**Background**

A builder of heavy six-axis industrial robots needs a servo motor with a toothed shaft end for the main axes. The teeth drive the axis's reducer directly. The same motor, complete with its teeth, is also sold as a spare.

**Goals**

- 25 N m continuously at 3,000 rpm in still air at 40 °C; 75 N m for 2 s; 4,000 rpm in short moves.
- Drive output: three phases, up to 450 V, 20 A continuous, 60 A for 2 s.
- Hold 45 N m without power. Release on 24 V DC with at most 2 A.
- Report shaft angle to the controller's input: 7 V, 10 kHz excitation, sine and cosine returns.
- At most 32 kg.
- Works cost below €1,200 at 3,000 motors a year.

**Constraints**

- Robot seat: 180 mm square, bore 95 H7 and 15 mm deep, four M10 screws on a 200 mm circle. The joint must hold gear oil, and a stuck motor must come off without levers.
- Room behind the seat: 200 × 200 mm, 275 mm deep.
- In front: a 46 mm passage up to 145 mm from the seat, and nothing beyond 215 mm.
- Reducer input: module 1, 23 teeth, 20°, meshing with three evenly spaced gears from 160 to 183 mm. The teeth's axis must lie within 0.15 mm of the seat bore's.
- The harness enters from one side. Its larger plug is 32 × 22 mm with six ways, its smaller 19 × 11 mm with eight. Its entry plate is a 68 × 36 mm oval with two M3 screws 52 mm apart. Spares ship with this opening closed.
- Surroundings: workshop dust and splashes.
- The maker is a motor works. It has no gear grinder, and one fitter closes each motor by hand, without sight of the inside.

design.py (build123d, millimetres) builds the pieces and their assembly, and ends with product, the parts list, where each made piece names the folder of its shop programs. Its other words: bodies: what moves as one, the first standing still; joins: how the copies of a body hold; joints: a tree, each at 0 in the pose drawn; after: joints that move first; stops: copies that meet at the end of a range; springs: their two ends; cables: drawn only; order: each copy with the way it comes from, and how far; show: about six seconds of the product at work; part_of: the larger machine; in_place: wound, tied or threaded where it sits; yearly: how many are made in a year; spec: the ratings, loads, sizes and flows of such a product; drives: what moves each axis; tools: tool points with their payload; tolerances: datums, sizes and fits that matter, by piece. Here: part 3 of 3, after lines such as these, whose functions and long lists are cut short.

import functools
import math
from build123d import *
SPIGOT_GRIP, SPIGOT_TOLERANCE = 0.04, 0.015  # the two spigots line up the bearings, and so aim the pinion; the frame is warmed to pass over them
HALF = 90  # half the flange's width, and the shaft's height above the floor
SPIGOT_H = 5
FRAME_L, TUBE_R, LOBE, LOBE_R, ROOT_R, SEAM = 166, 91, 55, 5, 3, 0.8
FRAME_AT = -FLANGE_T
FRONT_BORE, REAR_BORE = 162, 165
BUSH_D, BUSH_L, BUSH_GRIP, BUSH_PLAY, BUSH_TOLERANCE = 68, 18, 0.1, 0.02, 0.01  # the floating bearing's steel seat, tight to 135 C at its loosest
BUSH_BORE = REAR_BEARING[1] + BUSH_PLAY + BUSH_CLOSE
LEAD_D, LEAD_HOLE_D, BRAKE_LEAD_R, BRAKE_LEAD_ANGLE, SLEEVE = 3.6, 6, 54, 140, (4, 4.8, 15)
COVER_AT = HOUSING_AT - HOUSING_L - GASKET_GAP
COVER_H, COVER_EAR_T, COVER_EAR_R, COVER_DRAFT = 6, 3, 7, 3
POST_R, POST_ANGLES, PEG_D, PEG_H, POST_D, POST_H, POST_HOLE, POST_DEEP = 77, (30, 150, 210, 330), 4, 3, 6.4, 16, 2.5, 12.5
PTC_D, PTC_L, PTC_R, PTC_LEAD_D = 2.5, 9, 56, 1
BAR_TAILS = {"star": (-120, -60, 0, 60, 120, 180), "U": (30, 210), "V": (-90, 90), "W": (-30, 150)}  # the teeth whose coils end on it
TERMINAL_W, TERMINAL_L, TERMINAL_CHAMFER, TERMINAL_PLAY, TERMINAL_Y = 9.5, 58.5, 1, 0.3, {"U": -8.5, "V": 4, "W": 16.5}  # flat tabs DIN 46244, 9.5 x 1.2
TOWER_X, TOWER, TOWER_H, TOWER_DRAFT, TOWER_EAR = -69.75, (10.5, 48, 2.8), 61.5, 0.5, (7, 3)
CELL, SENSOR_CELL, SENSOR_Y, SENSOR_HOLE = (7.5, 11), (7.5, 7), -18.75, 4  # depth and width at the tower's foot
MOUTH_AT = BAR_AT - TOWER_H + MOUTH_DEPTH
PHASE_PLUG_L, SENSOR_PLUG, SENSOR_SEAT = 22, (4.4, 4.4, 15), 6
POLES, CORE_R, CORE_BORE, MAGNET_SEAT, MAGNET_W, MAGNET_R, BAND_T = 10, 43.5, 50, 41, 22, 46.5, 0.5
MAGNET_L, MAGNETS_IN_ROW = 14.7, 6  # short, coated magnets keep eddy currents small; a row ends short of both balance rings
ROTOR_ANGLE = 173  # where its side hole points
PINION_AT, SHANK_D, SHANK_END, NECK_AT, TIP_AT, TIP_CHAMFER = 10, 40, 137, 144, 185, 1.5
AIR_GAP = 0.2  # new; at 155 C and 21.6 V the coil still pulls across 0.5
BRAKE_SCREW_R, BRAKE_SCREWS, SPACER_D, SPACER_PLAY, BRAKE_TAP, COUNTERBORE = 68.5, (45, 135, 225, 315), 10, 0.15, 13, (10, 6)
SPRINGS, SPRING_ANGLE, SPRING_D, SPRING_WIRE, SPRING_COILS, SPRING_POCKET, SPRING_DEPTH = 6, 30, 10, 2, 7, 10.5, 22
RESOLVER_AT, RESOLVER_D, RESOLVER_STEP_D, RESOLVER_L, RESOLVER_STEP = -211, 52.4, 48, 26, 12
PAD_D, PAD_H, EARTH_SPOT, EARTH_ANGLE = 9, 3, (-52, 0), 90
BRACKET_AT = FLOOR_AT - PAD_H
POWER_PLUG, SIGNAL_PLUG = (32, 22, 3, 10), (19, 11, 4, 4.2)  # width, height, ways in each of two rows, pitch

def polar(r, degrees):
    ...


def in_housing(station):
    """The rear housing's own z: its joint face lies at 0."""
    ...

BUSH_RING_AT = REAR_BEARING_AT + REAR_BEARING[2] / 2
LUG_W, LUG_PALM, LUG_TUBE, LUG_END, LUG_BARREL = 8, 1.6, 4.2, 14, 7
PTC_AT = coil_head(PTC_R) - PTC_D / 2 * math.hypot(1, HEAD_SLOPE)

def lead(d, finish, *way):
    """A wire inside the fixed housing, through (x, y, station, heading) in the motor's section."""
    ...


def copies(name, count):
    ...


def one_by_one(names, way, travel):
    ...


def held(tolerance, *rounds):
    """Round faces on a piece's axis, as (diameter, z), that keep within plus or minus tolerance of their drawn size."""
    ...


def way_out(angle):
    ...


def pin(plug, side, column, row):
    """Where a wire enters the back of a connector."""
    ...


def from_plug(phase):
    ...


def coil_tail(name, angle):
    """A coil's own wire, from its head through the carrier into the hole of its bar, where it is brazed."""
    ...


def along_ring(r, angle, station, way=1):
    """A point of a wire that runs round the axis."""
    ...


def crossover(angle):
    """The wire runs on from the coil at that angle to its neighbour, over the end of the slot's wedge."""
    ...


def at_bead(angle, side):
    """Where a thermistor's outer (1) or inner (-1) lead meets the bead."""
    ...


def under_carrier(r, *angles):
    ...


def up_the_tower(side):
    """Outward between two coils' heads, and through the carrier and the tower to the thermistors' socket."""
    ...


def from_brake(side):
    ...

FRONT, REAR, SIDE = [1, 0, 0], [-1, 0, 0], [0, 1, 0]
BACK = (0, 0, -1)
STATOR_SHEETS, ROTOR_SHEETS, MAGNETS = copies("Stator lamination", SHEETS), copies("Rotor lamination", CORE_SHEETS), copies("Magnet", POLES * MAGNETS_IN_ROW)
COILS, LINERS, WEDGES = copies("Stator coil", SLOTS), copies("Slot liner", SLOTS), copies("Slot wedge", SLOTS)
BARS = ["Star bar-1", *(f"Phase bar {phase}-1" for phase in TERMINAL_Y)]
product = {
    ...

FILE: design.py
    # Heat at 25 N m and 3000 rpm, without a pause: copper 165 W, iron 125, brake 25, magnets 25, seal and bearings 25. Case and flange shed 4.7 W/K, which
    # leaves the class H winding at 145 C in air of 40 C. Faster moves give the same torque, within the robot's cycle; the thermistors trip at 155 C.
    # Supplies, all from the robot's controller, which fuses them, and whose stop circuit cuts the first two together:
    #   Drive, 3 x 0 to 450 V, 16 A rated, 53 A for 2 s: power connector 1 (W), 4 (U), 6 (V), three leads, phase plug, phase bars of 4.8 mm2, six pairs of coils, star bar.
    #     From the phase bars on, the coils on the teeth at 0, 30, 120, 150, 240 and 270 degrees are wound clockwise, seen from the bore, and the other six anticlockwise.
    #   Brake, 24 V DC, 1.55 A: power connector 2 (plus) and 5 (minus), two leads, brake coil. Without it the springs hold the rotor.
    #   Earth: power connector 3, earth lug on the rear housing; bare joint faces, stops and screws lead it on to frame, shield and covers.
    #   Resolver, 7 V 10 kHz, 50 mA: signal connector 1 to 6, three shielded pairs for excitation, sine and cosine.
    #   Thermistors, 2.5 V, 2 mA: signal connector 7 and 8, two leads, thermistor plug and socket, the three beads in series.
    # Phase and earth leads are of 2.5 mm2, and all leads are insulated with silicone or FEP for 180 C.
    "cables": [
        *[coil_tail(name, a) for name, tails in BAR_TAILS.items() for a in tails],
        *[crossover(a) for phase in TERMINAL_Y for a in BAR_TAILS[phase]],
        lead(LEAD_D, "black plastic", from_plug("W"), (-62, 28, -233.5, (0.6, 0.8, -0.1)), pin(POWER_PLUG, 1, -1, 1)),
        lead(LEAD_D, "brown plastic", from_plug("U"), (-63, 6, -239, (0.4, 1, 0)), (-52, 32, -238, (0.45, 1, 0.1)), pin(POWER_PLUG, 1, -1, -1)),
        lead(LEAD_D, "grey plastic", from_plug("V"), (-71, 20, -239, (0.1, 1, 0)), (-55, 52, -237, (0.6, 0.8, 0.1)), pin(POWER_PLUG, 1, 1, -1)),
        lead(LEAD_D, "green plastic", (EARTH_SPOT[0], EARTH_SPOT[1] + LUG_END, BRACKET_AT - LUG_TUBE / 2, (0, 1, 0)), (-53, 47, -221, (0.1, 1, -0.3)), pin(POWER_PLUG, 1, 1, 1)),
        lead(1.6, "red plastic", *from_brake(-1), (-45.5, 46, -219, (0, 1, -0.7)), pin(POWER_PLUG, 1, 0, 1)),
        lead(1.6, "blue plastic", *from_brake(1), (-46, 39, -221, (-0.4, 1, -0.6)), (-48, 49, -230, (0.3, 1, -0.7)), pin(POWER_PLUG, 1, 0, -1)),
        *[lead(2.6, "grey plastic", (*polar(RESOLVER_STEP_D / 2, angle), RESOLVER_AT - 21, (*polar(1, angle), 0)), (x, y, -231, (0, -1, 0.1)), pin(SIGNAL_PLUG, -1, column, 0))
          for angle, x, y, column in ((185, -54, -36, -0.5), (195, -50, -35, 0.5), (205, -46, -34, 1.5))],
        *[lead(PTC_LEAD_D, "white plastic", (TOWER_X + side, SENSOR_Y, MOUTH_AT - SENSOR_SEAT - SENSOR_PLUG[2], BACK), (-62 + side, -42, -230 - 2 * side, (0.4, -1, 0)), pin(SIGNAL_PLUG, -1, -1.5, -side))
          for side in (1, -1)],
        *[lead(PTC_LEAD_D, "white plastic", *way) for way in (
            [at_bead(120, 1), *under_carrier(PTC_R + 3, 150, 180), *up_the_tower(1)],
            [at_bead(120, -1), *under_carrier(PTC_R - 1, 145, 180, 215), at_bead(240, 1)],
            [at_bead(180, -1), along_ring(PTC_R - 0.6, 210, PTC_AT), at_bead(240, -1)],
            [at_bead(180, 1), *up_the_tower(-1)],
        )],
    ],
    "order": [
        {"group": "wound stator", "steps": [
            {"put": STATOR_SHEETS[:1]},
            *one_by_one(STATOR_SHEETS[1:], REAR, 5),
            {"put": ["End insulator-1"], "from": FRONT, "travel": 20},
            {"put": ["End insulator-2"], "from": REAR, "travel": 20},
            {"put": LINERS, "from": REAR, "travel": 110},
            {"put": COILS, "in_place": "wound"},
            {"put": WEDGES, "from": FRONT, "travel": 120},
            {"put": copies("Thermistor", 3), "from": REAR, "travel": 20},
            {"put": ["Bus carrier-1"], "from": REAR, "travel": 20},
            {"put": BARS, "from": REAR, "travel": 20},
            {"put": ["Terminal tower-1"], "from": REAR, "travel": 70},
            {"put": copies("Carrier screw", len(POST_ANGLES)), "from": REAR, "travel": 70},
            {"put": ["Thermistor socket-1"], "from": REAR, "travel": 20},
        ]},
        {"group": "frame", "steps": [
            {"put": ["Frame-1"]},
            {"put": ["@wound stator"], "from": REAR, "travel": 170},
            {"put": ["Dowel-1"], "from": FRONT, "travel": 15},
            {"put": ["Dowel-2"], "from": REAR, "travel": 15},
            {"put": ["Joint O-ring-1"], "from": FRONT, "travel": 15},
            {"put": ["Joint O-ring-2"], "from": REAR, "travel": 15},
        ]},
        {"group": "rotor core", "steps": [
            {"put": ROTOR_SHEETS[:1]},
            *one_by_one(ROTOR_SHEETS[1:], REAR, 5),
        ]},
        {"group": "rotor", "steps": [
            {"put": ["Shaft-1"]},
            {"put": ["Balance ring-1"], "from": REAR, "travel": 210},
            {"put": ["@rotor core"], "from": REAR, "travel": 210},
            *[{"put": [magnet], "from": way_out(ROTOR_ANGLE + 360 / POLES * (k // MAGNETS_IN_ROW)), "travel": 15} for k, magnet in enumerate(MAGNETS)],
            {"put": ["Balance ring-2"], "from": REAR, "travel": 115},
            {"put": ["Core nut-1"], "from": REAR, "travel": 110},
            {"put": ["Magnet band-1"], "in_place": "wound"},
            {"put": ["Hub key-1"], "from": way_out(ROTOR_ANGLE), "travel": 20},
            {"put": ["Brake hub-1"], "from": REAR, "travel": 100},
            {"put": ["Hub circlip-1"], "from": REAR, "travel": 75},
            {"put": ["Rear bearing outer ring-1", "Rear bearing inner ring-1"], "from": REAR, "travel": 65},  # pressed by its inner ring, with the shaft's collar on the anvil
            {"put": ["Rear circlip-1"], "from": REAR, "travel": 50},
        ]},
        {"group": "friction disc", "steps": [
            {"put": ["Brake disc-1"]},
            {"put": ["Brake lining-1"], "from": REAR, "travel": 10},
            {"put": ["Brake lining-2"], "from": FRONT, "travel": 10},
        ]},

        {"group": "brake", "steps": [
            {"put": ["Brake body-1"]},
            {"put": ["Brake coil-1"], "from": FRONT, "travel": 25},
            {"put": ["Brake lead sleeve-1"], "from": REAR, "travel": 20},
            {"put": copies("Brake spring", SPRINGS), "from": FRONT, "travel": 25},
            {"put": ["Armature-1"], "from": FRONT, "travel": 15},
            {"put": copies("Brake spacer", 3), "from": FRONT, "travel": 20},
            {"put": ["@friction disc"], "from": FRONT, "travel": 15},
            {"put": copies("Gap shim", 3), "from": FRONT, "travel": 10},
            {"put": ["Brake plate-1"], "from": FRONT, "travel": 15},
            {"put": copies("Spacer screw", 3), "from": REAR, "travel": 50},
        ]},
        {"group": "rear housing", "steps": [
            {"put": ["Rear housing-1"]},
            {"put": ["Bearing bush-1"], "from": FRONT, "travel": 30},
            {"put": ["Bush O-ring-1"], "from": FRONT, "travel": 20},
            {"put": ["Shim-1"], "from": FRONT, "travel": 30},
            {"put": ["Wave washer-1"], "from": FRONT, "travel": 30},
            {"put": ["@brake"], "from": FRONT, "travel": 45},  # on the bench, with its leads through the bearing wall
            {"put": copies("Brake screw", len(BRAKE_SCREWS)), "from": REAR, "travel": 55},
        ]},
        {"group": "power socket", "steps": [{"put": ["Power bracket-1"]}, {"put": ["Power connector-1"], "from": [0, -1, 0], "travel": 20}]},
        {"group": "signal socket", "steps": [{"put": ["Signal bracket-1"]}, {"put": ["Signal connector-1"], "from": [0, -1, 0], "travel": 20}]},
        {"put": ["Front shield-1"]},
        {"put": ["Front bearing outer ring-1", "Front bearing inner ring-1"], "from": REAR, "travel": 30},
        {"put": ["Bearing keeper-1"], "from": REAR, "travel": 15},
        {"put": copies("Keeper screw", 4), "from": REAR, "travel": 20},
        {"put": ["@rotor"], "from": REAR, "travel": 100},
        {"put": ["Front circlip-1"], "from": FRONT, "travel": 75},
        {"put": ["@frame"], "from": REAR, "travel": 235},  # warmed by 40 K, so that it takes both spigots
        {"put": copies("Shield screw", 4), "from": FRONT, "travel": 45},
        {"put": ["@rear housing"], "from": REAR, "travel": 100},  # with 24 V on the brake, so that its disc finds the hub's teeth as the shaft is rocked
        {"put": copies("Housing screw", 4), "from": REAR, "travel": 80},  # tightened, like the shield's, once the frame has cooled
        {"put": ["Lead grommet-1"], "from": REAR, "travel": 45},
        {"put": ["Resolver key-1"], "from": way_out(ROTOR_ANGLE), "travel": 8},
        {"put": ["Resolver stator-1", "Resolver rotor-1"], "from": REAR, "travel": 40},
        {"put": ["Resolver nut-1"], "from": REAR, "travel": 15},
        {"put": copies("Resolver clamp", 3), "from": REAR, "travel": 25},
        {"put": copies("Clamp screw", 3), "from": REAR, "travel": 30},  # tightened once the resolver is turned to zero, with direct current from U to V and W
        {"put": ["Earth lug-1"], "from": REAR, "travel": 45},
        {"put": ["Earth washer-1"], "from": REAR, "travel": 45},
        {"put": ["Earth screw-1"], "from": REAR, "travel": 50},
        {"put": ["@power socket"], "from": REAR, "travel": 45},
        {"put": ["@signal socket"], "from": REAR, "travel": 45},
        {"put": copies("Bracket screw", 4), "from": REAR, "travel": 50},
        {"put": ["Phase plug-1", "Thermistor plug-1"], "from": REAR, "travel": 50},
        {"put": ["Cover gasket-1"], "from": REAR, "travel": 10},
        {"put": ["Rear cover-1"], "from": REAR, "travel": 15},
        {"put": copies("Cover screw", 4), "from": REAR, "travel": 25},
        {"put": ["Gland gasket-1"], "from": SIDE, "travel": 10},
        {"put": copies("Gland stop", 2), "from": SIDE, "travel": 10},
        {"put": ["Gland cover-1"], "from": SIDE, "travel": 10},
        {"put": copies("Gland screw", 2), "from": SIDE, "travel": 15},
        {"put": ["Shaft seal-1"], "from": FRONT, "travel": 70},
        {"put": ["Pinion key-1"], "from": way_out(ROTOR_ANGLE), "travel": 20},
        {"put": ["Pinion-1"], "from": FRONT, "travel": 60},
        {"put": ["Pinion screw-1"], "from": FRONT, "travel": 150},
        {"put": ["Pilot O-ring-1"], "from": FRONT, "travel": 195},
        {"put": ["Part label-1", "Rating label-1", "Warning label-1"], "from": SIDE, "travel": 10},
    ],
    "show": [
        {"move": {"brake": AIR_GAP}, "seconds": 0.4},
        {"move": {"rotor": 900}, "seconds": 2.6},
        {"move": {"rotor": 720}, "seconds": 0.8},
        {"move": {"rotor": 0}, "seconds": 2},
        {"move": {"brake": 0}, "seconds": 0.4},
    ],
    "tolerances": {
        "Front shield": {"features": held(SPIGOT_TOLERANCE, (FRONT_BORE + SPIGOT_GRIP, FRAME_AT - SPIGOT_H / 2))},
        "Frame": {"features": held(SPIGOT_TOLERANCE, (FRONT_BORE, -SPIGOT_H / 2), (REAR_BORE, SPIGOT_H / 2 - FRAME_L))},
        "Rear housing": {"features": [*held(SPIGOT_TOLERANCE, (REAR_BORE + SPIGOT_GRIP, SPIGOT_H / 2)), *held(BUSH_TOLERANCE, (BUSH_D, in_housing(BUSH_RING_AT)))]},
        "Bearing bush": {"features": held(BUSH_TOLERANCE, (BUSH_D + BUSH_GRIP, BUSH_L / 2), (BUSH_BORE, BUSH_L / 4), (BUSH_BORE, 3 * BUSH_L / 4))},
    },
    "spec": {
        "grams": 28000,
        "size": [TIP_AT + 8 - COVER_AT + COVER_H, 2 * HALF, 2 * HALF],
        "volts": 400,  # from the drive, not from the mains
        "mates": [["Front shield-1", "PCD 200"]],
        "loads": [{"joint": "rotor", "newton_metres": 75}],
    },
}
